**Hand-over note: tracked autonomous rescue robot**

I visited a university research group that enters rescue-robot trials. They need a tracked robot that drives itself through a mock collapsed building and carries their sensors. They'll build one this year, in their own workshop, and repair it between runs with hand tools. Money matters, but so does reliability: a middle-priced machine.

What they need:

- Size: at most 600 mm long, 500 mm wide and 210 mm high with any aerial folded. It must turn round in an 800 mm passage.
- Mass: at most 25 kg with sensors aboard, since one person lifts it out of the arena.
- At least 25 mm clear under the body.
- Payload: 2 kg of sensors on top. Their places change between experiments, without drilling.
- At least 0.4 m/s on the flat. It climbs 15° ramps, turns on the spot on them, and stays put on 30° with the power off.
- Supply: 24 V, about 220 W with both drives at full load, for 0.8 h. It must charge without being opened.
- An emergency stop that anyone can slap, taken as 150 N. Releasing it must not restart the drives.
- It drops off kerbs and can hang on one halfway along its tracks.
- The arena is indoors, dry and dusty. Grit must stay out of running gear and electronics.

It must house the group's own mini-ITX computer (170 x 170 mm) and 2.5 inch drive, with a wireless link. A scanner mount with two 6 V servos comes later; its supply and controller should be in place now.

Processes and suppliers are open.

# The design

**What the tracks must pull**

I size the drives at the full 25 kg. On a 15° ramp each track pulls 25 × 9.81 × sin 15° / 2 = 32 N. Turning on the spot costs more. With 370 mm of track on the ground, 365 mm between track centres and a friction of 0.8, each track needs 0.8 × 245 × 370 / (4 × 365) = 50 N. Doing both at once takes 82 N.

A 60 W brushed motor gives 0.13 N m at 4500 rpm. Behind a 15:1 planetary gearhead and a further 4:1 it turns the drive pulley at 75 rpm. The torque is 0.13 × 15 × 0.8 × 4 × 0.95 = 5.9 N m. At the belt's pitch radius of 60.5 mm that is 98 N, and 38 teeth of 10 mm pitch give 0.475 m/s. The speed suffices. The pull does too if the friction is no higher than assumed and the track's own drag stays below 98 − 82 = 16 N.

A spring-applied brake of 0.4 N m on each motor holds 0.4 × 60 = 24 N m at the pulley. Standing on 30° takes 25 × 9.81 × sin 30° / 2 × 0.0605 = 3.7 N m.

The worst load on the axles isn't weight but belt pull. A kerb under the middle of a track bows the belt and draws its two axles together. I allow 1100 N a belt, an estimate still to be tested.

**Two long motors in a narrow box**

The plain layout is a sheet box between two belts, with each motor in line with its pulley. With brake and encoder a motor unit is 188 mm long, so two in line need 376 mm. The 500 mm limit, less two 75 mm belts, their 10 mm gaps and the walls, leaves 328 mm. In-line motors lose.

So I put each motor beside its axle, where a pinion drives an internal ring gear inside the pulley. This gives the last 4:1 as well. One motor lies behind the axle line and the other ahead of it, and they overlap across the body with 5.3 mm between their cases. The body comes down to 270 mm and the robot to 440 mm.

A 1 mm wall can't hold a gear centre distance. A 12 mm milled aluminium collar therefore carries both the axle's spigot and the gearhead's pilot, 33.75 mm apart. The same collar, turned round, serves the other side. A strut ties the two together.

**Wheels with gears inside**

I use bought T10 timing belts, 75 mm wide and 1080 mm long, with steel cords, a treaded back and a guide rib. The rib runs in a groove in each pulley and keeps the belt on in a spot turn, so the pulleys need no flanges.

The ring gear's 108 mm seat sets the drive pulley. With 37 teeth only 0.6 mm of metal would remain under the belt grooves; 38 teeth leave 2.2 mm. The idler holds no gear, so it has 30 teeth and is lighter. The nose then dips by 2°, which still leaves about 30 mm under the lowest screw heads.

Since torque enters at the rim, the axles can stand still. Each is a stainless stub with two sealed 6001 bearings, and the belt's middle lies between them. Of the 1100 N, the outer bearing takes 1100 × 13.5 / 18 = 825 N, well below its static rating of about 2.4 kN. At the 16 mm root the stub sees 1100 × 42.5 / 402 = 116 MPa, and at the step to the 12 mm journal nearly as much. Stainless 303 yields at about 200 MPa, but the step's corner has a radius of only 0.3 mm. Its fatigue life under repeated kerbs isn't shown, and must be worked out before release.

The gears are 42CrMo4, module 1.25, and not hardened. At peak torque the tooth force is 11.8 / 0.045 = 262 N, which bends the pinion's teeth with about 262 / (10 × 1.25 × 0.31) = 68 MPa. That is light for a steel that yields above 400 MPa, but soft flanks wear if grit reaches them. They run in grease in a closed room: the pulley's web outside, a fixed steel disc toward the wall, and oiled felts at the rim and round the pinion's collar.

Each idler's stub slides 3 mm either way in a milled block. A jack screw pushes it forward: 0.2 N m on an M5 gives 0.2 / (0.2 × 0.005) = 200 N, or 100 N a span. Three screws then clamp it.

**Making one**

For one robot I avoid moulds and dies. The panels are 304 sheet, laser-cut and folded. Aluminium of equal stiffness would weigh about half as much. I take steel because its bare surface stands scraping on rubble better, and the mass limit allows it. The rear plate is 1.5 mm thick, since it carries the emergency stop; the other panels are 1 mm. Folding asks for relief at the corners and for holes clear of the bends. Rivets would be cheaper, but a bent panel would then have to be drilled out. So 41 M3 screws hold the panels and hinges, in captive nuts pressed into the inner sheets and the hinges' leaves.

The blocks and collars are milled from 6061. The pulleys are turned from stock toothed bar, which saves cutting belt teeth. Stubs, spacers and caps are turned. The pinions are hobbed and the ring gears broached; wire cutting would spare the broach.

**A box that opens from above**

The computer lies on the floor at the front, with its ports toward the nose. Two 12 V, 8 Ah nickel-metal hydride packs stand behind it, ahead of a bulkhead. Lithium would be lighter, but it needs cell management and more care after a knock. Motors, relay board and 12 V converter fill the tail, and two 80 mm fans hang under the deck, each with a mesh filter between it and the slots. Plugs close the deck's three cable holes until the scanner needs them.

The lid hinges at the nose and opens to 98° on two webbing stays. Its two fields of 3 mm holes on a 10 mm grid let air in and take M2.5 screws, so sensors can move without drilling. A 3 mm mat of filter foam is taped under both fields, so that sensors still screw down on bare metal. It is cut out round the carrier's posts, the stays and the clips, and peels back where a nut has to be reached. Router, interface board, servo controller and 6 V converter hang beneath it.

Motor and encoder leads run along the right wall, and battery and converter leads along the left, through oval grommets. The leads to the lid hang in loops near the hinge.

The emergency stop latches. It opens the motor relays and cuts the brakes' current, so that their springs apply them. Only a separate start button sets the drives going again.

I screw the box together first, then lower in the relay board, motors, collars and idler blocks. Stubs, shields and pinions follow from outside. The belt's rib can't pass over the pulley tips, so both wheels go on together with their belt, and come off the same way after two cap screws and a slackened idler. Computer, packs, deck and lid come last. To change packs one undoes four lid screws, two straps and the plugs.

**Check against the brief**

- Size: met. 516 mm over the stop button, 440 mm wide, 188 mm high with the aerial folded.
- Turning in 800 mm: met on paper. The track corners sweep about 670 mm.
- Mass: met on estimate. 17 to 19 kg plus 2 kg of sensors. To be weighed.
- Clearance of 25 mm: met, about 30 mm at the nose.
- Payload: strength and stiffness of the 1 mm perforated lid are to be tested with a scanner on it. Moving sensors without drilling is met with M2.5 screws.
- Speed: met, 0.475 m/s at rated motor speed.
- Ramp and turn: 98 N against 82 N. The margin rests on the assumed friction and the track's own drag, so to be tested.
- Holding on 30°: the brakes suffice; the belts' grip is to be tested.
- Running time: 192 Wh / 220 W = 0.87 h with fresh packs. Ageing will eat that margin; to be tested. Packs that give less than 0.8 × 220 / 24 = 7.3 Ah at full load must be replaced.
- Charging without opening: met, through a rear socket. At 2 A a full charge takes over four hours.
- Emergency stop: the circuit is laid out so that release restarts nothing. That, on the finished relay board, and the 150 N slap are to be tested.
- Kerbs: to be tested, with the 1100 N allowance. The stubs' fatigue life must be worked out before release.
- Dust: missed for the electronics. Through bare holes in lid and deck the fans would draw dust over the boards, so foam and mesh filter the air there. But the body still leaks at its edges: 0.8 mm lies open between nose and lid, and the folded corners have their reliefs. As it stands, the boards need blowing out. Before release, seals must be worked out that close these gaps without lifting the lid off its rims; the model has none. Whether the fans still cool the boards through the filters is to be tested, and stronger ones may be needed. For the running gear, felts and bearing seals are to be tested.
- Computer, drive and wireless link: met. The 6 V supply and servo controller are in place; whether 3 A feeds both servos under load is to be tested.
- Repair with hand tools: met. Tracks, motors, boards, packs and body panels are screwed or strapped in; the screws in the side walls are reached with the tracks off. New wheel bearings need a press, so a spare drive wheel and a spare idler go along with their bearings already pressed in.
- Cost: not costed, so a middle price isn't shown. Bought parts, sheet work, machining and gear cutting must be priced before the build is ordered.

The other weak spots are the unhardened gears and the pinion, whose middle overhangs the gearhead's face by 28 mm. The supplier must confirm that the shaft bears the peak load there, which at the teeth's pressure angle of 20° is 262 / cos 20° = 279 N.

design.py (build123d, millimetres) builds the pieces and their assembly, and ends with product, the parts list, where each made piece names the folder of its shop programs. Its other words: bodies: what moves as one, the first standing still; joins: how the copies of a body hold; joints: a tree, each at 0 in the pose drawn; after: joints that move first; holds_by: the pair that keeps a setting, or hand, or load; flexible: thin and springy; stops: copies that meet at the end of a range; couples: gears, screws, belts and cables; rolls: how it runs on the floor; cables: drawn only; order: each copy with the way it comes from, and how far; show: about six seconds of the product at work; comes_out: pulls right out; along: threaded on before the wire is fixed; slings: cloth or cord fast to two bodies; in_place: wound, tied or threaded where it sits; carries: the load of its use; yearly: how many are made in a year; spec: the ratings, loads, sizes and flows of such a product; drives: what moves each axis; tools: tool points with their payload. Part 1 of 3:

FILE: design.py
"""Tracked autonomous rescue robot, bare platform: a screwed stainless box on two toothed-belt tracks.

Body frame: origin in the middle of the nose's lower edge, x to the robot's left, y to the rear, z up.
Axle frame: origin where an axle leaves the side wall, z outward along it, y up.
The scanner and its gimbal are mission kit that the bare platform doesn't carry; their supply and controller are fitted.
"""

import math

from build123d import *


# ---------------------------------------------------------------- body
WIDTH, LENGTH, HEIGHT = 270, 475, 140
SHEET = 1
BEND_R = 1
BEND_OUT = BEND_R + SHEET
HALF = WIDTH / 2
WALL_IN = HALF - SHEET
RIM_Z = HEIGHT - SHEET  # lid and deck lie on this
RIM_W = 16
TRAY_FRONT, RIM_FRONT = 1.5, 7
FLANGE_W = 14
FLANGE_GAP = 0.5  # between a flange's end and the bend beside it
FLANGE_LOW = SHEET + BEND_OUT + FLANGE_GAP  # where the end plates' side flanges begin
FLANGE_HIGH = RIM_Z - BEND_OUT - FLANGE_GAP
FOOT_HALF = WALL_IN - BEND_OUT - FLANGE_GAP
SEAM_Y, SEAM_GAP = 323, 0.3
REAR_Y = LENGTH - SHEET
REAR_FLANGE_W, REAR_T = 12.5, 1.5  # a gauge thicker than the rest, for a slap on the stop button
REAR_IN = REAR_Y - REAR_T
NOSE_TOP, LIP_GAP = 132, 0.8
CHEEK_L, CHEEK_H = 78, 66  # the nose's side flanges run back past the idler axle
DECK_FLANGE_H = 17.5
CLEAR = {3: 3.4, 4: 4.5, 5: 5.5, 6: 6.6}
PITCH = {3: 0.5, 4: 0.7, 5: 0.8, 6: 1}
CLINCH = {3: (4.2, 6.3, 1.5), 4: (5.4, 7.9, 2), 5: (6.4, 8.7, 2)}  # hole, body, height of self-clinching nuts, of the hardened kind for stainless sheet
STANDOFF_D, CLINCH_BITE = CLINCH[3][0], 0.15  # the knurled collar bites into the sheet
NUT_HOLE = CLINCH[3][0]  # in the inner of two sheets; the outer one has a clearance hole
KEY_AF = {3: 2, 4: 2.5, 5: 3, 6: 4}
SUNK_HEAD_D, WASHER_T = 13.44, 1  # ISO 10642 M6; ISO 7093 M4
WASHER_5 = (10, 5.3, WASHER_T)  # ISO 7089: outside, bore, thickness
LOCK_NUTS = {3: (5.5, 2.4, 4), 4: (7, 3.2, 5)}  # ISO 10511: across flats, hexagon, height
SIDES = (1, -1)  # left, right

# The body's screws lie under the floor and behind the tracks
NOSE_SCREWS = [(CHEEK_L - 7, z) for z in (36, 56)]  # y, z
BULKHEAD_SCREWS = [(SEAM_Y + 7, z) for z in (20, 65)]
REAR_SCREWS = [(REAR_Y - 7.5, z) for z in (20, 55)]  # the nuts keep clear of both bend and edge
STOP_SCREW = (REAR_SCREWS[0][0], 112)  # on the right only, beside the stop button
FLOOR_SCREW_X = (-105, -35, 35, 105)
NOSE_FLOOR_SCREWS = [(x, 8) for x in FLOOR_SCREW_X]
BULKHEAD_FLOOR_SCREWS = [(x, BULKHEAD_SCREWS[0][0]) for x in FLOOR_SCREW_X]
REAR_FLOOR_SCREWS = [(x, REAR_SCREWS[0][0]) for x in FLOOR_SCREW_X]

# Lid
VENT_D, VENT_PITCH, VENT_COLUMNS, VENT_ROWS = 3, 10, 8, 28
VENT_X, VENT_Y = 79, 164  # middle of each band
FILTER_W, FILTER_L, FILTER_T, FILTER_PLAY = 234, 275, 3, 0.5  # one mat of foam under both bands
LID_SIDE_SCREWS = [(s * 127, 157) for s in SIDES]
LID_REAR_SCREWS = [(s * 45, 315) for s in SIDES]
HINGE_X, HINGE_SCREW_PITCH = (-94, 0, 94), 18
HINGE_NOSE_Z, HINGE_LID_Y = 126.5, 12
HINGE_SCREW_X = [x + s * HINGE_SCREW_PITCH / 2 for x in HINGE_X for s in SIDES]
HINGE_Y, HINGE_Z = 6, 119  # the pin lies behind the nose, so the lid's lip swings clear of it
LEAF_T, LEAF_W, LEAF_TOP, CRANK_W, CRANK_L, KNUCKLE_D, PIN_D = 1.5, 30, 12.5, 10, 18, 6, 3
LEAF_FACE = SHEET + LEAF_T - HINGE_Y
HINGE_BOTTOMS = round(math.degrees(math.atan2(LEAF_TOP, LEAF_FACE) - math.asin(LEAF_T / 2 / math.hypot(LEAF_TOP, LEAF_FACE))), 1)
STAY_ANGLE = round(HINGE_BOTTOMS) - 4  # two webbing stays take the open lid before its hinges bottom
STAY_W, STAY_T, STAY_HEEL, STAY_DROP, STAY_FOLD_H = 10, 1, 4.5, 8, 6
STAY_EYE_D, STAY_FLANGE_D, STAY_FLANGE_T = 5, 7, 0.5
STAY_TAIL = 2 * STAY_EYE_D  # from each eye to the webbing's cut end, so that the eye doesn't tear out
STAY_X, STAY_Y = VENT_X + 1.5 * VENT_PITCH, VENT_Y + 7.5 * VENT_PITCH  # each stay's top screw fills a perforation
STAY_FOOT_Y = 240  # on the floor ahead of the packs, so that these lift straight out
STAY_TOPS, STAY_FEET = ([(s * STAY_X, y) for s in SIDES] for y in (STAY_Y, STAY_FOOT_Y))
BADGE_W, BADGE_H, BADGE_T, BADGE_X, BADGE_Z = 135, 43, 0.5, -11, 69

# Deck
FAN_SIZE, FAN_H, FAN_SQUARE = 80, 25, 71.5  # standard 80 mm fan
FAN_FILTER_T = 1  # between fan and deck
FAN_Z = RIM_Z - FAN_FILTER_T - FAN_H
FAN_X, FAN_Y = 71.5, 393
SLOT_L, SLOT_W, SLOT_PITCH, SLOT_COUNT, SLOT_ROWS_APART = 31, 2.5, 5, 13, 35
PORT_D, PORT_PITCH, PORT_Y = 15, 35, 381
PLUG_LIP, PLUG_L, PLUG_BEAD = 1.5, 5, 0.4  # the bead catches under the deck
DECK_SCREW_X, DECK_SCREW_Z = (-80, 0, 80), 129.5
FAN_SCREWS = [(s * FAN_X + a * FAN_SQUARE / 2, FAN_Y + b * FAN_SQUARE / 2) for s in SIDES for a in SIDES for b in SIDES]

# ---------------------------------------------------------------- tracks: T10 belt profile, DIN 7721
BELT_PITCH, BELT_TEETH, BELT_W, BELT_GAP = 10, 108, 75, 10
BELT_BACK, CORD_DEPTH = 6, 0.92  # over the pulley's tips: the whole back, and the pitch line
BELT_TOOTH_H, BELT_TOOTH_ROOT, BELT_TOOTH_TIP = 2.5, 5.3, 3.5
RIB_W, RIB_H, GUIDE_W, GUIDE_DEPTH = 10, 4.5, 10.6, 5  # the rib in the belt, the groove in the pulleys
TREAD_DEPTH, TREAD_W, TREAD_APART, SIPE_COUNT = 1.2, 2, 18, 33
SIPE_ARC = [(13, 34), (6, 25), (-14, 18)]  # along and across the belt
SHOULDER_APART, SHOULDER_W = 64, 1  # a fine groove along each edge
DRIVE_TEETH, IDLER_TEETH = 38, 30
GROOVE_W, GROOVE_DEPTH, GROOVE_ANGLE, GROOVE_R = 6.6, 3.4, 50, 0.6  # T10 groove, DIN 7721-2 form N, as it comes on stock toothed bar
DRIVE_PITCH_R, IDLER_PITCH_R = (teeth * BELT_PITCH / math.tau for teeth in (DRIVE_TEETH, IDLER_TEETH))
DRIVE_R, IDLER_R = round(DRIVE_PITCH_R - CORD_DEPTH, 2), round(IDLER_PITCH_R - CORD_DEPTH, 2)
BELT_MID = BELT_GAP + BELT_W / 2
STRAIGHT = BELT_TEETH * BELT_PITCH - math.pi * (DRIVE_PITCH_R + IDLER_PITCH_R)
CENTRES = round(STRAIGHT / 4 + math.sqrt(STRAIGHT**2 / 16 - (DRIVE_PITCH_R - IDLER_PITCH_R) ** 2 / 2), 2)
RAKE = math.degrees(math.asin((DRIVE_R - IDLER_R) / CENTRES))  # the unequal pulleys tip the nose down
AXLE_Z, IDLER_Y = 20, 37
DRIVE_Y = IDLER_Y + CENTRES
TENSION_TRAVEL = 6

# Axle stack, from the wall outward
BEARING_BORE, BEARING_D, BEARING_W, BEARING_RING = 12, 28, 8, 17.1  # 6001
BEARING_CORNER = 0.3  # ISO 582; no corner of a journal or seat is rounder
JOURNAL_D, SEAT_D = 11.99, 27.99  # g6; M7, as the outer rings turn under a light load
HUB_START, BEARING_1, SPACER_L, SPACER_D = 26, 30, 10, 16
BEARING_2 = BEARING_1 + BEARING_W + SPACER_L
STACK_END = BEARING_2 + BEARING_W
SLEEVE_D, SLEEVE_BORE = 27.9, 24  # between the outer rings, and as long as the spacer
SPACER_COLLAR_D, SPACER_NECK = 23.5, 1.5  # centres the spacer in the sleeve until the stub is in, clear of the bearings' seals
HUB_BORE = 23
CIRCLIP_T, CIRCLIP_GROOVE_D, CIRCLIP_GROOVE_W = 1.2, 29.4, 1.3  # DIN 472, 28 mm bore
STUB_FLANGE_D, STUB_FLANGE_T, STUB_SHANK_D, STUB_END = 44, 5, 16, STACK_END - 0.5
SPIGOT_D, SPIGOT_L, SPIGOT_SEAT, SPIGOT_CLEAR = 11.97, 12, 12, 12.4
STUB_BOLT_R, STUB_BOLT_START = 16, 90
STUB_BOLTS = [(p.position.X, p.position.Y) for p in PolarLocations(STUB_BOLT_R, 3, STUB_BOLT_START)]
STUB_TAPS = [(-u, -v) for u, v in STUB_BOLTS]  # turned half round, an idler's stub is clamped by these from inside
STUB_THREAD_L, STUB_DRILL_L, STUB_FILLET = 18, 21, 2
CAP_D, CAP_T, SINK_D = 17, 5, 13.6
IDLER_CAP_D, IDLER_CAP_END, IDLER_CAP_STEP = 20, 79, 1
IDLER_CAP_L = IDLER_CAP_END - STACK_END
LEAD_IN, EDGE_BREAK, SLEEVE_PLAY = 0.5, 0.3, 0.1

# Drive pulley
RIM_IN_R, DISH_DEPTH, DISH_FLAT_R = 52, 15, 27
SPOKES, SPOKE_W, SPOKE_START, WINDOW_IN_R, WINDOW_CORNER = 5, 9, 22, 30, 6.5
DRIVE_END = BELT_GAP + BELT_W
HUB_FACE = DRIVE_END - DISH_DEPTH
CAVITY_D, SHOULDER_L = 94, 2
WINDOW_FLOOR = HUB_START + 3  # a web shuts the windows off from the gears

# Idler
IDLER_W, RECESS_D, RECESS_DEPTH, RECESS_FILLET = 70, 80, 11, 4
BOSS_D, BOSS_H, BOSS_R, IDLER_CAP_BORE = 33, 5.5, 1, 21
WEB_HOLES, WEB_HOLE_D, WEB_HOLE_R = 8, 6, 29
WEB_T, IDLER_HUB_D, IDLER_HOLLOW_D = 8, 37, 76
IDLER_START, IDLER_END = BELT_MID - IDLER_W / 2, BELT_MID + IDLER_W / 2
RECESS_FLOOR = IDLER_END - RECESS_DEPTH

# Pinion and internal ring gear
GEAR_MODULE, GEAR_ANGLE, GEAR_BACKLASH, PINION_TEETH, RING_TEETH = 1.25, 20, 0.08, 18, 72
GEAR_RATIO = RING_TEETH / PINION_TEETH
RING_SEAT_D, RING_D, RING_BORE, RING_W, RING_BOLT_R = 108, 107.85, 88, 10, 50.5
RING_THREAD_L, RING_DRILL_L, TOOTH_LEAD = 8, 10, 1
RING_ROOT_R = GEAR_MODULE * (RING_TEETH / 2 + 1.25)
RING_GAP = math.pi * GEAR_MODULE / 2 + GEAR_BACKLASH
PINION_D, PINION_W, PINION_START = GEAR_MODULE * (PINION_TEETH + 2), 12, 9
MOTOR_OFFSET, MOTOR_ANGLE = GEAR_MODULE * (RING_TEETH - PINION_TEETH) / 2, 35  # one motor lies ahead of the axle, one behind
MOTOR_AT = (MOTOR_OFFSET * math.cos(math.radians(MOTOR_ANGLE)), MOTOR_OFFSET * math.sin(math.radians(MOTOR_ANGLE)))
PINION_TURN = MOTOR_ANGLE * (1 - GEAR_RATIO)
KEY_W, KEY_L, KEY_SEAT, KEYWAY_TO = 3, 10, 1.8, 6.4  # DIN 6885, 10 mm shaft

# The gears run in 15 g of lithium grease, in a room shut by the pulley's web, a fixed shield and two oiled felts
SHIELD_D, SHIELD_T, SHIELD_BORE = 115, 1.5, 21
SHIELD_FACE = STUB_FLANGE_T + SHIELD_T
RIM_FELT_T, RIM_FELT_SQUEEZE, SHAFT_FELT_D, SHAFT_FELT_T = 2, 0.3, 22, 6
LIP_D, LIP_START = 112, SHIELD_FACE + RIM_FELT_T - RIM_FELT_SQUEEZE  # the pulley's lip, which runs on the rim felt

# Gear motor and its collar
GEARHEAD_D, GEARHEAD_L, MOTOR_D, MOTOR_L, ENCODER_D, ENCODER_L = 52, 60, 50, 80, 40, 20
LEAD_APART, TERMINAL_Z, TERMINAL_H, ENCODER_PLUG_H = 8, -GEARHEAD_L - MOTOR_L + 8, 9, 5
ENCODER_Z = -GEARHEAD_L - MOTOR_L - ENCODER_L / 2
BRAKE_D, BRAKE_L, BRAKE_LEAD_R = 45, 28, 15
BRAKE_END = -GEARHEAD_L - MOTOR_L - ENCODER_L - BRAKE_L
PILOT_D, PILOT_L, GEARHEAD_BOLT_R, GEARHEAD_THREAD_L = 32, 3, 20, 10
SHAFT_D, SHAFT_SHOULDER_D, SHAFT_SHOULDER = 10, 14, 3.5
MOTOR_RPM, MOTOR_NM, GEARHEAD_RATIO, GEARHEAD_EFFICIENCY, RING_EFFICIENCY = 4500, 0.13, 15, 0.8, 0.95
COLLAR_T, COLLAR_BACK, COLLAR_FRONT, COLLAR_TOP, COLLAR_R, COLLAR_CHAMFER = 12, 30, 54, 48, 8, 1.5
COLLAR_FOOT = AXLE_Z - SHEET
COLLAR_WALL_BOLTS, COLLAR_FLOOR_BOLTS = [(-22, 36), (46, -10)], (-23, 36)
COLLAR_THREAD_L, COLLAR_DRILL_L = 9, 11
STRUT_AT, STRUT_D, STRUT_L, STRUT_THREAD_L, STRUT_DRILL_L = (0, 40), 10, 2 * (WALL_IN - COLLAR_T), 10, 13
COUNTERBORE_D, COUNTERBORE_DEPTH, SHAFT_HOLE_D = 10, 5.5, 15
GEARHEAD_BOLT_START = MOTOR_ANGLE + 45
MOTOR_FACE = -SHEET - COLLAR_T
PINION_COLLAR_L = PINION_START - MOTOR_FACE - SHAFT_SHOULDER
SHAFT_END = PINION_START + PINION_W - MOTOR_FACE - 0.5
KEY_MID = PINION_START + PINION_W / 2 - MOTOR_FACE - 0.25

# Idler block, from the axle rearward and up
BLOCK_T = COLLAR_T - SHEET  # it lies on the nose's cheek, so one length of strut fits both axles
BLOCK_FRONT, BLOCK_BACK, BLOCK_HEEL, HEEL_H, HEEL_R = 30, 26, 52, 10, 4.5
BLOCK_WALL_BOLTS, BLOCK_FLOOR_BOLTS = [(-20, 26), (18, 28)], (-25, 46)
BLOCK_X, BLOCK_FACE = WALL_IN - SHEET - BLOCK_T / 2, -2 * SHEET - BLOCK_T
JACK_L = 25  # M5; its tip bears on the stub's spigot, and 0.2 N m gives the belt 100 N a span

# ---------------------------------------------------------------- electrics
PCB_T = 1.6
TALL_POST, MID_POST, LOW_POST = 10, 8, 6
COMPUTER_SIZE, COMPUTER_AT = 170, (0, 147)
COMPUTER_HOLES = [(78.65, -74.84), (-78.83, -51.98), (78.65, 80.1), (-78.83, 80.1)]  # mini-ITX holes C, F, H and J, with the ports toward the nose
PORT_FACE = -COMPUTER_SIZE / 2
PORTS = {"serial": -68, "USB": -45, "network": -20, "compass": 5}
HEADERS, HEADER_H = {"12 V": (72, 20), "drive": (72, -8), "fan": (55, -35), "status": (-72, -8)}, 12
CPU_AT, CPU_H, COOLER_H, CPU_FAN_H = (-10, 0), 3, 36, 20
CONTROLLER_L, CONTROLLER_W, CONTROLLER_AT = 171, 107, (164, 79.5)
CONTROLLER_HOLES = [(a * 80.5, b * 48.5) for a in SIDES for b in SIDES]
TERMINAL_FACE, SINK_AT = 72, (2, -14)
SSD_L, SSD_W, SSD_T, SSD_Z, SSD_THREAD_L = 100, 70, 9.5, 74, 3.5
SSD_HOLES = [(SSD_L / 2 - back, s * 30.85) for back in (14, 90.6) for s in SIDES]  # 2.5 inch drive, SFF-8201
SSD_PLATE_EAR, SSD_PLATE_R, SSD_PLATE_HOLES, HEAD_HOLE_D = 10, 3, [(s * 44, 40) for s in SIDES], 7
RELAY_L, RELAY_W, RELAY_R, RELAY_Z, RELAY_HOLE_D = 156, 76, 3, 80, 3.2
RELAY_HOLES = [(x, y) for x in (-73, 0, 73) for y in (-33, 33)]
SOCKET_ROW, SIGNAL_ROW = 18, 28
SOCKETS = {
    **{name: (x, SOCKET_ROW) for name, x in {"battery": -64, "5 V": -46, "6 V": -32, "12 V": -18, "charge": -4, "panel": 14, "right brake": 31, "left brake": 42, "motors": 63}.items()},
    **{name: (x, SIGNAL_ROW) for name, x in {"left fan": -21, "right fan": -11, "status": 47}.items()},
}
XT60_PITCH, PANEL_PITCH = 7.2, 4.2
GROMMET_X, GROMMET_Z = 121, 95  # the harness runs along the walls, outside the packs
GROMMET_BORE, GROMMET_HOLE, GROMMET_D, GROMMET_LIP, GROMMET_STRAIGHT = 12, 16, 20, 2, 32
AIR_WINDOWS = [(s * 62, 23, 112, 26) for s in SIDES] + [(s * 95, 76, 22, 62) for s in SIDES]  # x, z, width, height
WINDOW_R = 6
CONVERTER_12, CONVERTER_12_AT = (90, 54, 24), (73, 96)
CONVERTER_5, CONVERTER_5_AT = (72, 42, 20), (190, 33)
CONVERTER_6, CONVERTER_6_AT = (46, 32, 16), (26, 236)
ISOLATOR, ISOLATOR_AT = (50, 24, 14), (-100, 140)  # on the floor, between computer and controller
CASE_INSET, CASE_THREAD_L = 6, 6
STOP_AT, STOP_HOLE, STOP_DEPTH = (-92, 100), 22.3, 40  # 22 mm control-panel cut-out; the head stands free, beside the corner, where the plate bears a slap
SWITCH_AT, SWITCH_HOLE, SWITCH_DEPTH = (-36, 83), (19.2, 12.9), 17.1
START_AT, CHARGE_AT, PANEL_THREAD, PANEL_HOLE, PANEL_DEPTH = (-36, 108), (4, 85), 16, 16.2, 22  # 16 mm control-panel cut-outs
AERIAL_AT, AERIAL_D, AERIAL_L, AERIAL_BASE_L = (14, 112), 9, 82, 14  # it lies folded along the tail, and is raised above the deck for a run
SMA_D, SMA_PITCH, SMA_HOLE, SMA_AF, SMA_L, SMA_TAIL, SMA_NUT_T, SMA_GRIP = 6.35, 0.706, 6.5, 8, 11, 12, 2, 4  # RP-SMA, 1/4-36
COMPASS_SIZE, COMPASS_AT, COMPASS_HOLES = (36, 28), (85, IDLER_Y), [(-14, 10), (14, -10)]
CARRIER_W, CARRIER_L, CARRIER_R = 124, 210, 6
CARRIER_POSTS = [(a * (VENT_X - 2.5 * VENT_PITCH), VENT_Y + b * 9.5 * VENT_PITCH) for a in SIDES for b in SIDES]  # their screws fill four perforations
CARRIER_Z = RIM_Z - TALL_POST
ROUTER, ROUTER_AT = (96, 68, 24), (0, 112)
INTERFACE_SIZE, INTERFACE_AT = (83, 53), (0, 181)
INTERFACE_HOLES = [(a * 37.5, b * 22.5) for a in SIDES for b in SIDES]
SERVO_SIZE, SERVO_AT, SERVO_HOLES = (44, 34), (-26, 236), [(-18, -13), (18, 13)]
PACK_L, PACK_W, PACK_H, PACK_Y = 116, 47, 88, 277  # 20 sub-C cells
PACK_X = PACK_L / 2 + 0.25
PACK_SOCKET_X, PACK_SOCKET_L, PACK_SOCKET_H = 34, 20, 10
PAD_T, PAD_HOLE_D = 3, 8
STRAP_W, STRAP_T, STRAP_SLOT_Z, STRAP_RETURN = 25, 1.5, 20, 30
BOX_L, BOX_W, BOX_H = 2 * PACK_L + 1 + 2 * SHEET, PACK_W + 2 * (STRAP_T + SHEET), 30
BOX_SCREWS = [(a * 95, b * 13) for a in SIDES for b in SIDES]
PACK_Z = 2 * SHEET + PAD_T
CLIP_BASE, CLIP_BORE, CLIP_H = 12, 4, 18
LID_CLIP_X, LID_CLIP_Y = {"6 V": 80, "5 V": 66, "aerial": 38, "network": 18, "USB": -40}, 50
WALL_CLIP_Y, WALL_CLIP_Z = 92, {"aerial": 88, "6 V": 74, "5 V": 48}
NOSE_CLIP_X, PORT_Z = {"network": 18, "USB": -88}, 19  # clear of the computer's plugs

BASE = (Align.CENTER, Align.CENTER, Align.MIN)
HANG = (Align.CENTER, Align.CENTER, Align.MAX)


# ---------------------------------------------------------------- frames and sketches
def front_plane(y):
    """Sketch in x and z at y; its normal points forward."""
    return Plane.XZ.offset(-y)


def side_plane(x):
    """Sketch in y and z at x; its normal points to the left."""
    return Plane.YZ.offset(x)


def shifted(points, at):
    return [(at[0] + x, at[1] + y) for x, y in points]


def case_holes(size):
    """The two tapped holes in the base of a cased unit."""
    return [(s * (size[0] / 2 - CASE_INSET), 0) for s in SIDES]


def polar(r, angle):
    return (r * math.cos(math.radians(angle)), r * math.sin(math.radians(angle)))


def folded(plane, *outside, thickness=SHEET, inner_r=BEND_R):
    """The section of a sheet whose outer face runs through the points, bending square to the left at each."""
    points = [Vector(p) for p in outside]
    runs = [(b - a).normalized() for a, b in zip(points, points[1:])]
    lefts = [Vector(-run.Y, run.X) for run in runs]
    with BuildSketch(plane) as section:
        with BuildLine():
            for radius, depth in ((inner_r + thickness, 0), (inner_r, thickness)):
                here = points[0] + lefts[0] * depth
                for corner, before, after in zip(points[1:-1], lefts, lefts[1:]):
                    centre = corner + (before + after) * (inner_r + thickness)
                    Line(here, centre - before * radius)
                    here = centre - after * radius
                    ThreePointArc(centre - before * radius, centre - (before + after).normalized() * radius, here)
                Line(here, points[-1] + lefts[-1] * depth)
            for end in (0, -1):
                Line(points[end], points[end] + lefts[end] * thickness)
        make_face()
    return section.sketch


def holes(plane, points, diameter):
    with BuildSketch(plane) as pattern:
        with Locations(*points):
            Circle(diameter / 2)
    return pattern.sketch


def turned(*points):
    """Half the section of a round piece, as radius and height."""
    with BuildSketch(Plane.XZ) as section:
        with BuildLine():
            Polyline(*points, close=True)
        make_face()
    return section.sketch


def flank(teeth, module, angle, thickness, r):
    """Degrees from the middle of an involute tooth to its flank at radius r; thickness is on the pitch circle."""
    pitch_r = teeth * module / 2
    base_r = pitch_r * math.cos(math.radians(angle))
    involute = lambda at: math.tan(a := math.acos(min(1, base_r / at))) - a
    return math.degrees(thickness / 2 / pitch_r + involute(pitch_r) - involute(r))


def toothed(plane, teeth, module, angle, thickness, root_r, tip_r, start=0):
    """An involute wheel's outline, with a tooth at the angle start."""
    foot_r = max(root_r, teeth * module / 2 * math.cos(math.radians(angle)))
    radii = (foot_r, (foot_r + tip_r) / 2, tip_r)
    half = [flank(teeth, module, angle, thickness, r) for r in radii]
    step = 360 / teeth
    with BuildSketch(plane) as outline:
        with BuildLine():
            for at in (start + k * step for k in range(teeth)):
                for s in SIDES:
                    ThreePointArc([polar(r, at + s * h) for r, h in zip(radii, half)])
                    if foot_r > root_r:
                        Line(polar(root_r, at + s * half[0]), polar(foot_r, at + s * half[0]))
                ThreePointArc([polar(tip_r, at + s * half[2]) for s in (-1, 0, 1)])
                ThreePointArc([polar(root_r, at + a) for a in (half[0], step / 2, step - half[0])])
        make_face()
    return outline.sketch


def pulley_outline(plane, teeth, tip_r):
    """T10 grooves, one of them on +x."""
    slope = math.tan(math.radians(GROOVE_ANGLE / 2))
    mouth, root = math.sqrt(tip_r**2 - GROOVE_W**2 / 4), tip_r - GROOVE_DEPTH
    side = [(x, GROOVE_W / 2 + (x - mouth) * slope) for x in (root, tip_r)]
    with BuildSketch(plane) as outline:
        Circle(tip_r)
        with PolarLocations(0, teeth):
            Polygon(*[(x, -y) for x, y in side], *side[::-1], align=None, mode=Mode.SUBTRACT)
        fillet(outline.vertices(), GROOVE_R)
    return outline.sketch


def guide_groove(tip_r):
    low, high = BELT_MID - GUIDE_W / 2, BELT_MID + GUIDE_W / 2
    return turned((tip_r - GUIDE_DEPTH, low), (tip_r + 1, low), (tip_r + 1, high), (tip_r - GUIDE_DEPTH, high))


def bearing_seat():
    """Both pulleys' bore: lead-in, circlip groove and the seat of two 6001 bearings, up to its shoulder."""
    r, groove_r, groove = SEAT_D / 2, CIRCLIP_GROOVE_D / 2, BEARING_1 - CIRCLIP_GROOVE_W
    return [(r + LEAD_IN, HUB_START), (r, HUB_START + LEAD_IN), (r, groove), (groove_r, groove), (groove_r, BEARING_1), (r, BEARING_1), (r, STACK_END)]


def axle_points(side, y, points):
    """Points of an axle frame as y and z of the body."""
    return [(y + side * u, AXLE_Z + v) for u, v in points]


def tension_slots(plane, axle=(IDLER_Y, AXLE_Z)):
    with BuildSketch(plane) as slots:
        with Locations(axle):
            SlotCenterToCenter(TENSION_TRAVEL, SPIGOT_CLEAR)
            with Locations(*STUB_BOLTS):
                SlotCenterToCenter(TENSION_TRAVEL, CLEAR[5])
    return slots.sketch


def collar_floor_bolts(side):
    return [(side * (WALL_IN - COLLAR_T / 2), DRIVE_Y + side * u) for u in COLLAR_FLOOR_BOLTS]


def block_floor_bolts(side):
    return [(side * BLOCK_X, IDLER_Y + u) for u in BLOCK_FLOOR_BOLTS]


BLOCK_WALL_HOLES = shifted([*BLOCK_WALL_BOLTS, STRUT_AT], (IDLER_Y, AXLE_Z))
ISOLATOR_HOLES = shifted([(y, x) for x, y in case_holes(ISOLATOR)], ISOLATOR_AT)


# ---------------------------------------------------------------- sheet pieces
def make_tray():
    with BuildPart() as tray:
        rim = HALF - RIM_W
        section = folded(front_plane(TRAY_FRONT), (-rim, RIM_Z), (-HALF, RIM_Z), (-HALF, 0), (HALF, 0), (HALF, RIM_Z), (rim, RIM_Z))
        extrude(section, REAR_IN - TRAY_FRONT, dir=(0, 1, 0))
        with Locations((0, 0, RIM_Z - BEND_OUT)):  # room for the lid's front edge to swing
            Box(WIDTH, 2 * RIM_FRONT, BEND_OUT, align=BASE, mode=Mode.SUBTRACT)
        extrude(holes(Plane.XY.offset(RIM_Z), LID_SIDE_SCREWS, CLINCH[5][0]), -SHEET, mode=Mode.SUBTRACT)
        floor_holes = [
            (NOSE_FLOOR_SCREWS + BULKHEAD_FLOOR_SCREWS + REAR_FLOOR_SCREWS + shifted(BOX_SCREWS, (0, PACK_Y)), CLEAR[3]),
            (shifted(COMPUTER_HOLES, COMPUTER_AT) + shifted(COMPASS_HOLES, COMPASS_AT), STANDOFF_D),
            ([point for side in SIDES for point in collar_floor_bolts(side) + block_floor_bolts(side)], CLEAR[4]),
            (STAY_FEET + ISOLATOR_HOLES, CLEAR[3]),
        ]
        for points, diameter in floor_holes:
            extrude(holes(Plane.XY, points, diameter), SHEET, mode=Mode.SUBTRACT)
        units = {1: (shifted(case_holes(CONVERTER_5), CONVERTER_5_AT), CLEAR[3]), -1: (shifted(CONTROLLER_HOLES, CONTROLLER_AT), STANDOFF_D)}
        for side in SIDES:
            wall, inward = side_plane(side * HALF), (-side, 0, 0)
            wall_holes = [
                (NOSE_SCREWS + BULKHEAD_SCREWS + REAR_SCREWS, CLEAR[3]),
                (axle_points(side, DRIVE_Y, [*STUB_BOLTS, *COLLAR_WALL_BOLTS, STRUT_AT]) + BLOCK_WALL_HOLES, CLEAR[5]),
                ([(DRIVE_Y, AXLE_Z)], SPIGOT_CLEAR),
                (axle_points(side, DRIVE_Y, [MOTOR_AT]), SHAFT_HOLE_D),
                units[side],
            ]
            for points, diameter in wall_holes:
                extrude(holes(wall, points, diameter), SHEET, dir=inward, mode=Mode.SUBTRACT)
            extrude(tension_slots(wall), SHEET, dir=inward, mode=Mode.SUBTRACT)
        extrude(holes(side_plane(-HALF), [STOP_SCREW], CLEAR[3]), SHEET, mode=Mode.SUBTRACT)
    return tray.part


def make_nose_plate():
    with BuildPart() as nose:
        section = folded(Plane.XY.offset(FLANGE_LOW), (-WALL_IN, CHEEK_L), (-WALL_IN, 0), (WALL_IN, 0), (WALL_IN, CHEEK_L))
        extrude(section, NOSE_TOP - FLANGE_LOW, dir=(0, 0, 1))
        extrude(folded(Plane.YZ, (0, NOSE_TOP), (0, SHEET), (FLANGE_W + SHEET, SHEET)), FOOT_HALF, both=True)
        with BuildSketch(Plane.YZ):
            Polygon((FLANGE_W, NOSE_TOP), (CHEEK_L, CHEEK_H), (CHEEK_L, NOSE_TOP), align=None)
        extrude(amount=HALF, both=True, mode=Mode.SUBTRACT)
        with Locations(*[(s * BLOCK_X, IDLER_Y - BLOCK_FRONT - FLANGE_GAP, SHEET) for s in SIDES]):  # the idler blocks stand on the floor
            Box(BLOCK_T + 2 * FLANGE_GAP, FLANGE_W, SHEET, align=(Align.CENTER, Align.MIN, Align.MIN), mode=Mode.SUBTRACT)
        extrude(holes(Plane.YZ, NOSE_SCREWS, NUT_HOLE), HALF, both=True, mode=Mode.SUBTRACT)
        extrude(holes(Plane.YZ, BLOCK_WALL_HOLES, CLEAR[5]), HALF, both=True, mode=Mode.SUBTRACT)
        extrude(tension_slots(Plane.YZ), HALF, both=True, mode=Mode.SUBTRACT)
        extrude(holes(Plane.XY, NOSE_FLOOR_SCREWS, NUT_HOLE), 2 * SHEET, mode=Mode.SUBTRACT)
        extrude(holes(front_plane(0), [(x, HINGE_NOSE_Z) for x in HINGE_SCREW_X], CLEAR[3]), -SHEET, mode=Mode.SUBTRACT)
    return nose.part


def make_rear_plate():
    with BuildPart() as rear:
        toe, corner, gauge = REAR_Y - REAR_FLANGE_W, 2 * REAR_T + FLANGE_GAP, {"thickness": REAR_T, "inner_r": REAR_T}
        section = folded(Plane.XY.offset(SHEET + corner), (WALL_IN, toe), (WALL_IN, REAR_Y), (-WALL_IN, REAR_Y), (-WALL_IN, toe), **gauge)
        extrude(section, FLANGE_HIGH - SHEET - corner, dir=(0, 0, 1))
        extrude(folded(Plane.YZ, (toe, SHEET), (REAR_Y, SHEET), (REAR_Y, FLANGE_HIGH), **gauge), WALL_IN - corner, both=True)
        extrude(holes(Plane.YZ, REAR_SCREWS, NUT_HOLE), HALF, both=True, mode=Mode.SUBTRACT)
        extrude(holes(side_plane(-WALL_IN), [STOP_SCREW], NUT_HOLE), REAR_T, mode=Mode.SUBTRACT)
        extrude(holes(Plane.XY, REAR_FLOOR_SCREWS, NUT_HOLE), SHEET + REAR_T, mode=Mode.SUBTRACT)
        with BuildSketch(front_plane(REAR_Y)):
            with Locations(*[(x, DECK_SCREW_Z) for x in DECK_SCREW_X]):
                Circle(CLINCH[4][0] / 2)
            with Locations(*shifted(case_holes(CONVERTER_12), CONVERTER_12_AT)):
                Circle(CLEAR[3] / 2)
            for at, diameter in ((STOP_AT, STOP_HOLE), (START_AT, PANEL_HOLE), (CHARGE_AT, PANEL_HOLE), (AERIAL_AT, SMA_HOLE)):
                with Locations(at):
                    Circle(diameter / 2)
            with Locations(SWITCH_AT):
                Rectangle(*SWITCH_HOLE)
        extrude(amount=REAR_T, mode=Mode.SUBTRACT)
    return rear.part


def make_bulkhead():
    with BuildPart() as bulkhead:
        face, heel = SEAM_Y - SHEET, SEAM_Y + FLANGE_W
        section = folded(Plane.XY.offset(FLANGE_LOW), (-WALL_IN, heel), (-WALL_IN, face), (WALL_IN, face), (WALL_IN, heel))
        extrude(section, FLANGE_HIGH - FLANGE_LOW, dir=(0, 0, 1))
        extrude(folded(Plane.YZ, (face, FLANGE_HIGH), (face, SHEET), (heel, SHEET)), FOOT_HALF, both=True)
        ledge = folded(Plane.YZ, (SEAM_Y, FLANGE_LOW), (SEAM_Y, RIM_Z), (face - RIM_W, RIM_Z))  # carries the lid's rear edge
        extrude(ledge, HALF - RIM_W - FLANGE_GAP, both=True)
        extrude(holes(Plane.XY.offset(RIM_Z), LID_REAR_SCREWS, CLINCH[5][0]), -SHEET, mode=Mode.SUBTRACT)
        extrude(holes(Plane.YZ, BULKHEAD_SCREWS, NUT_HOLE), HALF, both=True, mode=Mode.SUBTRACT)
        extrude(holes(Plane.XY, BULKHEAD_FLOOR_SCREWS, NUT_HOLE), 2 * SHEET, mode=Mode.SUBTRACT)
        with BuildSketch(front_plane(SEAM_Y)):
            for x, z, width, height in AIR_WINDOWS:
                with Locations((x, z)):
                    RectangleRounded(width, height, WINDOW_R)
            with Locations(*[(s * GROMMET_X, GROMMET_Z) for s in SIDES]):
                SlotCenterToCenter(GROMMET_STRAIGHT, GROMMET_HOLE, rotation=90)
            with Locations(*[(x, DECK_SCREW_Z) for x in DECK_SCREW_X]):
                Circle(CLEAR[4] / 2)
            with Locations(*shifted(SSD_HOLES, (0, SSD_Z))):
                Circle(HEAD_HOLE_D / 2)
            with Locations(*shifted(RELAY_HOLES, (0, RELAY_Z)), *shifted(SSD_PLATE_HOLES, (0, SSD_Z))):
                Circle(STANDOFF_D / 2)
        extrude(amount=SHEET, mode=Mode.SUBTRACT)
    return bulkhead.part


def make_deck():
    with BuildPart() as deck:
        low, screws = HEIGHT - DECK_FLANGE_H, [(x, DECK_SCREW_Z) for x in DECK_SCREW_X]
        extrude(folded(Plane.YZ, (LENGTH, low), (LENGTH, HEIGHT), (SEAM_Y + BEND_OUT + FLANGE_GAP, HEIGHT)), HALF, both=True)
        extrude(folded(Plane.YZ, (PORT_Y, HEIGHT), (SEAM_Y, HEIGHT), (SEAM_Y, low)), HALF - RIM_W - FLANGE_GAP, both=True)
        with BuildSketch(Plane.XY.offset(RIM_Z)):
            with Locations(*[(s * FAN_X, FAN_Y) for s in SIDES]):
                with GridLocations(SLOT_PITCH, SLOT_ROWS_APART, SLOT_COUNT, 2):
                    SlotOverall(SLOT_L, SLOT_W, rotation=90)
            with Locations(*FAN_SCREWS):
                Circle(CLEAR[4] / 2)
            with Locations((0, PORT_Y)):
                with GridLocations(0, PORT_PITCH, 1, 3):
                    Circle(PORT_D / 2)
        extrude(amount=SHEET, mode=Mode.SUBTRACT)
        extrude(holes(front_plane(LENGTH), screws, CLEAR[4]), SHEET, mode=Mode.SUBTRACT)
        extrude(holes(front_plane(SEAM_Y), screws, CLINCH[4][0]), -SHEET, mode=Mode.SUBTRACT)
    return deck.part


def make_lid():
    with BuildPart() as lid:
        extrude(folded(Plane.YZ, (SEAM_Y - SEAM_GAP, HEIGHT), (0, HEIGHT), (0, NOSE_TOP + LIP_GAP)), HALF, both=True)
        with BuildSketch(Plane.XY.offset(RIM_Z)):
            with Locations(*[(s * VENT_X, VENT_Y) for s in SIDES]):
                with GridLocations(VENT_PITCH, VENT_PITCH, VENT_COLUMNS, VENT_ROWS):
                    Circle(VENT_D / 2)
            with Locations(*CARRIER_POSTS, *STAY_TOPS):
                Circle(CLEAR[3] / 2)
            with Locations(*LID_SIDE_SCREWS, *LID_REAR_SCREWS):
                Circle(CLEAR[5] / 2)
            with Locations(*[(x, HINGE_LID_Y) for x in HINGE_SCREW_X]):
                Circle(CLEAR[3] / 2)
        extrude(amount=SHEET, mode=Mode.SUBTRACT)
    return lid.part


LID_BOARD_POSTS = shifted(INTERFACE_HOLES, INTERFACE_AT) + shifted([(x, -y) for x, y in SERVO_HOLES], SERVO_AT)
LID_CASE_SCREWS = shifted(case_holes(ROUTER), ROUTER_AT) + shifted(case_holes(CONVERTER_6), CONVERTER_6_AT)


def make_carrier():  # holds the lid's electronics
    with BuildPart() as carrier:
        with BuildSketch():
            with Locations((0, VENT_Y)):
                RectangleRounded(CARRIER_W, CARRIER_L, CARRIER_R)
            with Locations(*CARRIER_POSTS, *LID_BOARD_POSTS):
                Circle(STANDOFF_D / 2, mode=Mode.SUBTRACT)
            with Locations(*LID_CASE_SCREWS):
                Circle(CLEAR[3] / 2, mode=Mode.SUBTRACT)
        extrude(amount=SHEET)
    return carrier.part


def make_battery_tray():
    with BuildPart() as box:
        x, y, corner = BOX_L / 2, BOX_W / 2, BEND_OUT + FLANGE_GAP
        extrude(folded(Plane.YZ, (-y, BOX_H), (-y, 0), (y, 0), (y, BOX_H)), x - corner, both=True)
        extrude(folded(Plane.XZ, (-x, BOX_H / 2), (-x, 0), (x, 0), (x, BOX_H / 2)), y - corner, both=True)
        extrude(holes(Plane.XY, BOX_SCREWS, NUT_HOLE), SHEET, mode=Mode.SUBTRACT)
        with BuildSketch(Plane.XZ):
            with Locations(*[(s * PACK_X, STRAP_SLOT_Z) for s in SIDES]):
                SlotCenterToCenter(STRAP_W, 2 * STRAP_T)
        extrude(amount=y, both=True, mode=Mode.SUBTRACT)
    return box.part


def make_battery_pad():
    with BuildPart() as pad:
        with BuildSketch():
            Rectangle(2 * PACK_L - 2, PACK_W)
            with Locations(*BOX_SCREWS):
                Circle(PAD_HOLE_D / 2, mode=Mode.SUBTRACT)
        extrude(amount=PAD_T)
    return pad.part


def make_lid_filter():  # cut out round the carrier's posts, the stays and the cable clips
    with BuildPart() as mat:
        with BuildSketch():
            with Locations((0, VENT_Y)):
                Rectangle(FILTER_W, FILTER_L)
            with Locations(*CARRIER_POSTS):
                Circle(STANDOFF_D / 2 + FILTER_PLAY, mode=Mode.SUBTRACT)
            with Locations(*shifted(STAY_TOPS, (0, (STAY_TAIL - STAY_HEEL - STAY_T) / 2))):
                Rectangle(STAY_W + 2 * FILTER_PLAY, STAY_TAIL + STAY_HEEL + STAY_T + 2 * FILTER_PLAY, mode=Mode.SUBTRACT)
            with Locations(*[(x, LID_CLIP_Y) for x in LID_CLIP_X.values()]):
                Rectangle(CLIP_BASE + FILTER_PLAY, CLIP_BASE + FILTER_PLAY, mode=Mode.SUBTRACT)
        extrude(amount=FILTER_T)
    return mat.part


def make_badge():
    with BuildPart() as badge:
        Box(BADGE_W, BADGE_H, BADGE_T, align=BASE)
    return badge.part


def make_gear_shield():
    """Shuts the gears' room toward the wall. The stub's screws clamp it on the stub's flange."""
    with BuildPart() as shield:
        with BuildSketch():
            Circle(SHIELD_D / 2)
            Circle(SHIELD_BORE / 2, mode=Mode.SUBTRACT)
            with Locations(*STUB_BOLTS):
                Circle(CLEAR[5] / 2, mode=Mode.SUBTRACT)
            with Locations(MOTOR_AT):
                Circle(SHAFT_HOLE_D / 2, mode=Mode.SUBTRACT)
        extrude(amount=SHIELD_T)
    return shield.part


def make_rim_felt():
    return ring(SHIELD_D, RING_SEAT_D, RIM_FELT_T)


def make_shaft_felt():  # round the pinion's collar, squeezed between wall and shield
    return ring(SHAFT_FELT_D, SHAFT_SHOULDER_D, SHAFT_FELT_T)


def make_ssd_plate():  # comes off the bulkhead with the drive, from the front bay
    with BuildPart() as plate:
        with BuildSketch():
            with Locations((0, SSD_PLATE_EAR / 2)):
                RectangleRounded(SSD_L, SSD_W + SSD_PLATE_EAR, SSD_PLATE_R)
            with Locations(*SSD_HOLES, *SSD_PLATE_HOLES):
                Circle(CLEAR[3] / 2, mode=Mode.SUBTRACT)
        extrude(amount=SHEET)
    return plate.part


def make_relay_board():
    with BuildPart() as board:
        with BuildSketch():
            RectangleRounded(RELAY_L, RELAY_W, RELAY_R)
            with Locations(*RELAY_HOLES):
                Circle(RELAY_HOLE_D / 2, mode=Mode.SUBTRACT)
        extrude(amount=PCB_T)
    return board.part


# ---------------------------------------------------------------- machined pieces
def spoke_windows():
    with BuildSketch(Plane.XY.offset(WINDOW_FLOOR)) as windows:
        Circle(RIM_IN_R)
        Circle(WINDOW_IN_R, mode=Mode.SUBTRACT)
        with PolarLocations(RIM_IN_R, SPOKES, SPOKE_START):
            Rectangle(2 * RIM_IN_R, SPOKE_W, mode=Mode.SUBTRACT)
        fillet(windows.vertices(), WINDOW_CORNER)
    return windows.sketch


def make_drive_pulley():
    with BuildPart() as pulley:
        extrude(pulley_outline(Plane.XY.offset(BELT_GAP), DRIVE_TEETH, DRIVE_R), BELT_W, dir=(0, 0, 1))
        revolve(guide_groove(DRIVE_R), Axis.Z, mode=Mode.SUBTRACT)
        with Locations((0, 0, LIP_START)):
            Cylinder(LIP_D / 2, BELT_GAP - LIP_START, align=BASE)
        seat_r, seat_end, mouth_r, shoulder = RING_SEAT_D / 2, BELT_GAP + RING_W, BEARING_D / 2, STACK_END + SHOULDER_L
        hollow = turned(
            (0, LIP_START), (seat_r + LEAD_IN, LIP_START), (seat_r, LIP_START + LEAD_IN), (seat_r, seat_end),  # the ring gear's register
            (CAVITY_D / 2, seat_end), (CAVITY_D / 2, HUB_START), *bearing_seat(),
            (HUB_BORE / 2, STACK_END), (HUB_BORE / 2, shoulder), (mouth_r, shoulder), (mouth_r, HUB_FACE),
            (DISH_FLAT_R, HUB_FACE), (RIM_IN_R, DRIVE_END), (0, DRIVE_END),  # the dished face
        )
        revolve(hollow, Axis.Z, mode=Mode.SUBTRACT)
        extrude(spoke_windows(), BELT_W, dir=(0, 0, 1), mode=Mode.SUBTRACT)
        with Locations(Plane.XY.offset(seat_end)), PolarLocations(RING_BOLT_R, SPOKES, SPOKE_START):
            Cylinder(3 / 2, RING_THREAD_L, align=BASE, mode=Mode.SUBTRACT)  # M3
            Cylinder((3 - PITCH[3]) / 2, RING_DRILL_L, align=BASE, mode=Mode.SUBTRACT)
    return pulley.part


def make_idler_pulley():
    with BuildPart() as pulley:
        extrude(pulley_outline(Plane.XY.offset(IDLER_START), IDLER_TEETH, IDLER_R), IDLER_W, dir=(0, 0, 1))
        revolve(guide_groove(IDLER_R), Axis.Z, mode=Mode.SUBTRACT)
        hub_r, hub_top, web, hollow_r = IDLER_HUB_D / 2, RECESS_FLOOR + BOSS_H, RECESS_FLOOR - WEB_T, IDLER_HOLLOW_D / 2
        hollow = turned(
            (0, IDLER_START), (hollow_r, IDLER_START), (hollow_r, web), (hub_r, web), (hub_r, HUB_START), *bearing_seat(),
            (IDLER_CAP_BORE / 2, STACK_END), (IDLER_CAP_BORE / 2, hub_top), (BOSS_D / 2, hub_top), (BOSS_D / 2, RECESS_FLOOR),
            (RECESS_D / 2, RECESS_FLOOR), (RECESS_D / 2, IDLER_END), (0, IDLER_END),
        )
        revolve(hollow, Axis.Z, mode=Mode.SUBTRACT)
        fillet(pulley.edges().filter_by(GeomType.CIRCLE).filter_by_position(Axis.Z, RECESS_FLOOR, RECESS_FLOOR), RECESS_FILLET)
        fillet(pulley.edges().filter_by(GeomType.CIRCLE).filter_by_position(Axis.Z, hub_top, hub_top).sort_by(SortBy.RADIUS)[-1], BOSS_R)
        with PolarLocations(WEB_HOLE_R, WEB_HOLES):
            Cylinder(WEB_HOLE_D / 2, IDLER_END, align=BASE, mode=Mode.SUBTRACT)
    return pulley.part


def make_ring_gear():
    with BuildPart() as ring:
        Cylinder(RING_D / 2, RING_W, align=BASE)
        chamfer(ring.edges().filter_by(GeomType.CIRCLE), LEAD_IN)
        gaps = toothed(Plane.XY, RING_TEETH, GEAR_MODULE, GEAR_ANGLE, RING_GAP, RING_BORE / 2, RING_ROOT_R)
        extrude(gaps, RING_W, dir=(0, 0, 1), mode=Mode.SUBTRACT)
        Cone(RING_BORE / 2 + TOOTH_LEAD, RING_BORE / 2 - TOOTH_LEAD, 2 * TOOTH_LEAD, align=BASE, mode=Mode.SUBTRACT)  # leads the pinion in
        with PolarLocations(RING_BOLT_R, SPOKES, SPOKE_START):
            Hole(CLEAR[3] / 2)
    return ring.part


def make_pinion():
    with BuildPart() as pinion:
        thickness, root_r = math.pi * GEAR_MODULE / 2 - GEAR_BACKLASH, GEAR_MODULE * (PINION_TEETH / 2 - 1.25)
        extrude(toothed(Plane.XY, PINION_TEETH, GEAR_MODULE, GEAR_ANGLE, thickness, root_r, PINION_D / 2), PINION_W, dir=(0, 0, 1))
        r = SHAFT_D / 2
        bore = turned((0, 0), (r + LEAD_IN, 0), (r, LEAD_IN), (r, PINION_W), (0, PINION_W))
        revolve(bore, Axis.Z, mode=Mode.SUBTRACT)
        tip = PINION_D / 2
        revolve(turned((tip - TOOTH_LEAD, PINION_W), (tip + TOOTH_LEAD, PINION_W - 2 * TOOTH_LEAD), (tip + TOOTH_LEAD, PINION_W)), Axis.Z, mode=Mode.SUBTRACT)
        Box(KEYWAY_TO, KEY_W, PINION_W, align=(Align.MIN, Align.CENTER, Align.MIN), mode=Mode.SUBTRACT)
    return pinion.part


def sleeve(diameter, bore, length):
    with BuildPart() as tube:
        Cylinder(diameter / 2, length, align=BASE)
        chamfer(tube.edges().filter_by(GeomType.CIRCLE), EDGE_BREAK)
        Hole(bore / 2)
    return tube.part


def make_pinion_collar():
    return sleeve(SHAFT_SHOULDER_D, SHAFT_D + SLEEVE_PLAY, PINION_COLLAR_L)


def make_bearing_spacer():
    with BuildPart() as spacer:
        bore, neck, collar = (BEARING_BORE + SLEEVE_PLAY) / 2, SPACER_D / 2, SPACER_COLLAR_D / 2
        half = [(bore, LEAD_IN), (bore + LEAD_IN, 0), (neck, 0), (neck, SPACER_NECK), (collar - EDGE_BREAK, SPACER_NECK), (collar, SPACER_NECK + EDGE_BREAK)]
        revolve(turned(*half, *[(r, SPACER_L - z) for r, z in reversed(half)]), Axis.Z)
    return spacer.part


def make_bearing_sleeve():  # the second bearing's outer ring is pressed home against it
    return sleeve(SLEEVE_D, SLEEVE_BORE, SPACER_L)


def make_stub_shaft():
    with BuildPart() as stub:
        spigot, flange, shank, journal, c = SPIGOT_D / 2, STUB_FLANGE_D / 2, STUB_SHANK_D / 2, JOURNAL_D / 2, LEAD_IN
        section = turned(
            (0, -SPIGOT_L), (spigot - c, -SPIGOT_L), (spigot, c - SPIGOT_L), (spigot, 0), (flange - c, 0), (flange, c),
            (flange, STUB_FLANGE_T - c), (flange - c, STUB_FLANGE_T), (shank, STUB_FLANGE_T), (shank, BEARING_1),
            (journal, BEARING_1), (journal, STUB_END - c), (journal - c, STUB_END), (0, STUB_END),
        )
        revolve(section, Axis.Z)
        for z, radius in ((STUB_FLANGE_T, STUB_FILLET), (BEARING_1, BEARING_CORNER)):
            root = stub.edges().filter_by(GeomType.CIRCLE).filter_by_position(Axis.Z, z, z).sort_by(SortBy.RADIUS)[0]
            fillet(root, radius)
        with Locations((0, 0, STUB_END)):
            Hole(6 / 2, STUB_THREAD_L)  # M6
            Hole((6 - PITCH[6]) / 2, STUB_DRILL_L)
        with Locations(*STUB_BOLTS):
            Hole(CLEAR[5] / 2)
        with Locations(*STUB_TAPS):
            Hole(5 / 2)  # M5
    return stub.part

def make_strut():  # holds the motor collars, or the idler blocks, apart against the tracks' loads
    with BuildPart() as strut:
        Cylinder(STRUT_D / 2, STRUT_L)
        chamfer(strut.edges().filter_by(GeomType.CIRCLE), LEAD_IN)
        with Locations(*[Plane((0, 0, s * STRUT_L / 2), z_dir=(0, 0, s)) for s in SIDES]):
            Hole(5 / 2, STRUT_THREAD_L)  # M5
            Hole((5 - PITCH[5]) / 2, STRUT_DRILL_L)
    return strut.part


def make_end_cap():
    with BuildPart() as cap:
        Cylinder(CAP_D / 2, CAP_T, align=BASE)
        chamfer(cap.edges().sort_by(Axis.Z)[-1], LEAD_IN)
        with Locations((0, 0, CAP_T)):
            CounterSinkHole(CLEAR[6] / 2, SINK_D / 2, counter_sink_angle=90)
    return cap.part


def make_idler_cap():
    with BuildPart() as cap:
        Cylinder(CAP_D / 2, IDLER_CAP_STEP, align=BASE)  # bears on the inner ring only
        with Locations((0, 0, IDLER_CAP_STEP)):
            Cylinder(IDLER_CAP_D / 2, IDLER_CAP_L - IDLER_CAP_STEP, align=BASE)
        chamfer(cap.edges().sort_by(Axis.Z)[-1], LEAD_IN)
        with Locations((0, 0, IDLER_CAP_L)):
            CounterSinkHole(CLEAR[6] / 2, SINK_D / 2, counter_sink_angle=90)
    return cap.part


def collar_outline():
    with BuildSketch() as outline:
        with Locations((-COLLAR_BACK, -COLLAR_FOOT)):
            Rectangle(COLLAR_BACK + COLLAR_FRONT, COLLAR_FOOT + COLLAR_TOP, align=Align.MIN)
        fillet(outline.vertices().group_by(Axis.Y)[-1], COLLAR_R)
    return outline.sketch


def make_motor_collar():
    """Sets the gears' centre distance: stub and gearhead both register in it. Its face z = 0 lies on the wall."""
    with BuildPart() as collar:
        extrude(collar_outline(), -COLLAR_T)
        chamfer(collar.edges().group_by(Axis.Z)[-1].sort_by(Axis.Y)[0], COLLAR_CHAMFER)  # clears the tray's bend
        CounterSinkHole(SPIGOT_SEAT / 2, SPIGOT_SEAT / 2 + LEAD_IN, counter_sink_angle=90)
        with Locations(*STUB_BOLTS, *COLLAR_WALL_BOLTS):
            Hole(5 / 2)  # M5
        with Locations(STRUT_AT):
            Hole(CLEAR[5] / 2)
        with Locations(MOTOR_AT):
            Hole(PILOT_D / 2)
            with PolarLocations(GEARHEAD_BOLT_R, 4, GEARHEAD_BOLT_START):
                CounterBoreHole(CLEAR[5] / 2, COUNTERBORE_D / 2, COUNTERBORE_DEPTH)
        with Locations(front_plane(-COLLAR_FOOT)), Locations(*[(u, -COLLAR_T / 2) for u in COLLAR_FLOOR_BOLTS]):
            Hole(4 / 2, COLLAR_THREAD_L)  # M4
            Hole((4 - PITCH[4]) / 2, COLLAR_DRILL_L)
    return collar.part


def block_outline():
    with BuildSketch() as outline:
        heel = HEEL_H - COLLAR_FOOT
        Polygon((-BLOCK_FRONT, -COLLAR_FOOT), (BLOCK_HEEL, -COLLAR_FOOT), (BLOCK_HEEL, heel), (BLOCK_BACK, heel), (BLOCK_BACK, COLLAR_TOP), (-BLOCK_FRONT, COLLAR_TOP), align=None)
        fillet(outline.vertices().group_by(Axis.Y)[-1], COLLAR_R)
        fillet(outline.vertices().group_by(Axis.Y)[1].sort_by(Axis.X)[0], HEEL_R)
    return outline.sketch


def make_idler_block():
    """Carries an idler's stub in slots, and the jack screw that pushes it forward. Its long foot takes the belt's overhung pull into the floor."""
    with BuildPart() as block:
        extrude(block_outline(), BLOCK_T / 2, both=True)
        extrude(tension_slots(Plane.XY, (0, 0)), BLOCK_T / 2, both=True, mode=Mode.SUBTRACT)
        with Locations(*BLOCK_WALL_BOLTS):
            Hole(5 / 2)  # M5
        with Locations(STRUT_AT):
            Hole(CLEAR[5] / 2)
        with Locations(side_plane(BLOCK_BACK)):
            Cylinder(5 / 2, BLOCK_BACK, align=HANG, mode=Mode.SUBTRACT)  # M5, for the jack screw
        with Locations(front_plane(-COLLAR_FOOT)), Locations(*[(u, 0) for u in BLOCK_FLOOR_BOLTS]):
            Cylinder(4 / 2, COLLAR_THREAD_L, align=HANG, mode=Mode.SUBTRACT)  # M4
            Cylinder((4 - PITCH[4]) / 2, COLLAR_DRILL_L, align=HANG, mode=Mode.SUBTRACT)
    return block.part


# ---------------------------------------------------------------- bought: track, drive, hinge
def belt_loop(over):
    """All that lies within a belt face which stands so far over the pulleys' tips; the drive axle is the origin."""
    big, small, top = DRIVE_R + over, IDLER_R + over, 90 + RAKE
    front = [(x - CENTRES, y) for x, y in (polar(small, a) for a in (top, 180, -top))]
    rear = [polar(big, a) for a in (-top, 0, top)]
    with BuildSketch() as loop:
        with BuildLine():
            ThreePointArc(rear)
            Line(rear[2], front[0])
            ThreePointArc(front)
            Line(front[2], rear[0])
        make_face()
    return loop.sketch


def belt_stations(count, over):
    """Places at even steps of the pitch line, moved out to a face, with x pointing outward."""
    length, top = BELT_TEETH * BELT_PITCH, 90 + RAKE
    wrap, run = DRIVE_PITCH_R * math.radians(top), CENTRES * math.cos(math.radians(RAKE))
    stations = []
    for k in range(count):
        s = k * length / count
        way, s = (1, s) if s <= length / 2 else (-1, length - s)
        share = min(max((s - wrap) / run, 0), 1)
        angle = math.degrees(min(s, wrap) / DRIVE_PITCH_R + max(s - wrap - run, 0) / IDLER_PITCH_R)
        x, y = polar(DRIVE_R + share * (IDLER_R - DRIVE_R) + over, way * angle)
        stations.append(Location((x - share * CENTRES, y, 0), (0, 0, way * angle)))
    return stations


def make_belt():
    with BuildSketch() as tooth:
        root, tip = BELT_TOOTH_ROOT / 2, BELT_TOOTH_TIP / 2
        Polygon((1, -root), (1, root), (0, root), (-BELT_TOOTH_H, tip), (-BELT_TOOTH_H, -tip), (0, -root), align=None)
    with BuildSketch(Plane.YZ.offset(-TREAD_DEPTH)) as sipes:
        for s in SIDES:
            SlotArc(Edge.make_three_point_arc(*[(-along, s * across) for along, across in SIPE_ARC]), TREAD_W)
    sipe_pair = extrude(sipes.sketch, BELT_BACK, dir=(1, 0, 0))
    back, tread, rib = belt_loop(BELT_BACK) - belt_loop(0), belt_loop(BELT_BACK + 1) - belt_loop(BELT_BACK - TREAD_DEPTH), belt_loop(1) - belt_loop(-RIB_H)
    with BuildPart() as belt:
        with BuildSketch():
            add(back)
            with Locations(*belt_stations(BELT_TEETH, 0)):
                add(tooth.sketch)
        extrude(amount=BELT_W / 2, both=True)
        extrude(rib, RIB_W / 2, both=True)
        for s in SIDES:
            for apart, width in ((TREAD_APART, TREAD_W), (SHOULDER_APART, SHOULDER_W)):
                extrude(Pos(0, 0, s * apart / 2) * tread, width / 2, both=True, mode=Mode.SUBTRACT)
        with Locations(*belt_stations(SIPE_COUNT, BELT_BACK)):
            add(sipe_pair, mode=Mode.SUBTRACT)
    return belt.part


def make_gearhead():
    with BuildPart() as gearhead:
        Cylinder(GEARHEAD_D / 2, GEARHEAD_L, align=HANG)
        chamfer(gearhead.edges().filter_by(GeomType.CIRCLE), 1)
        Cylinder(PILOT_D / 2 - 0.01, PILOT_L, align=BASE)
        with PolarLocations(GEARHEAD_BOLT_R, 4, GEARHEAD_BOLT_START):
            Hole(5 / 2, GEARHEAD_THREAD_L + 2)
        Hole(SHAFT_SHOULDER_D / 2 + 0.02, 20)
    return gearhead.part
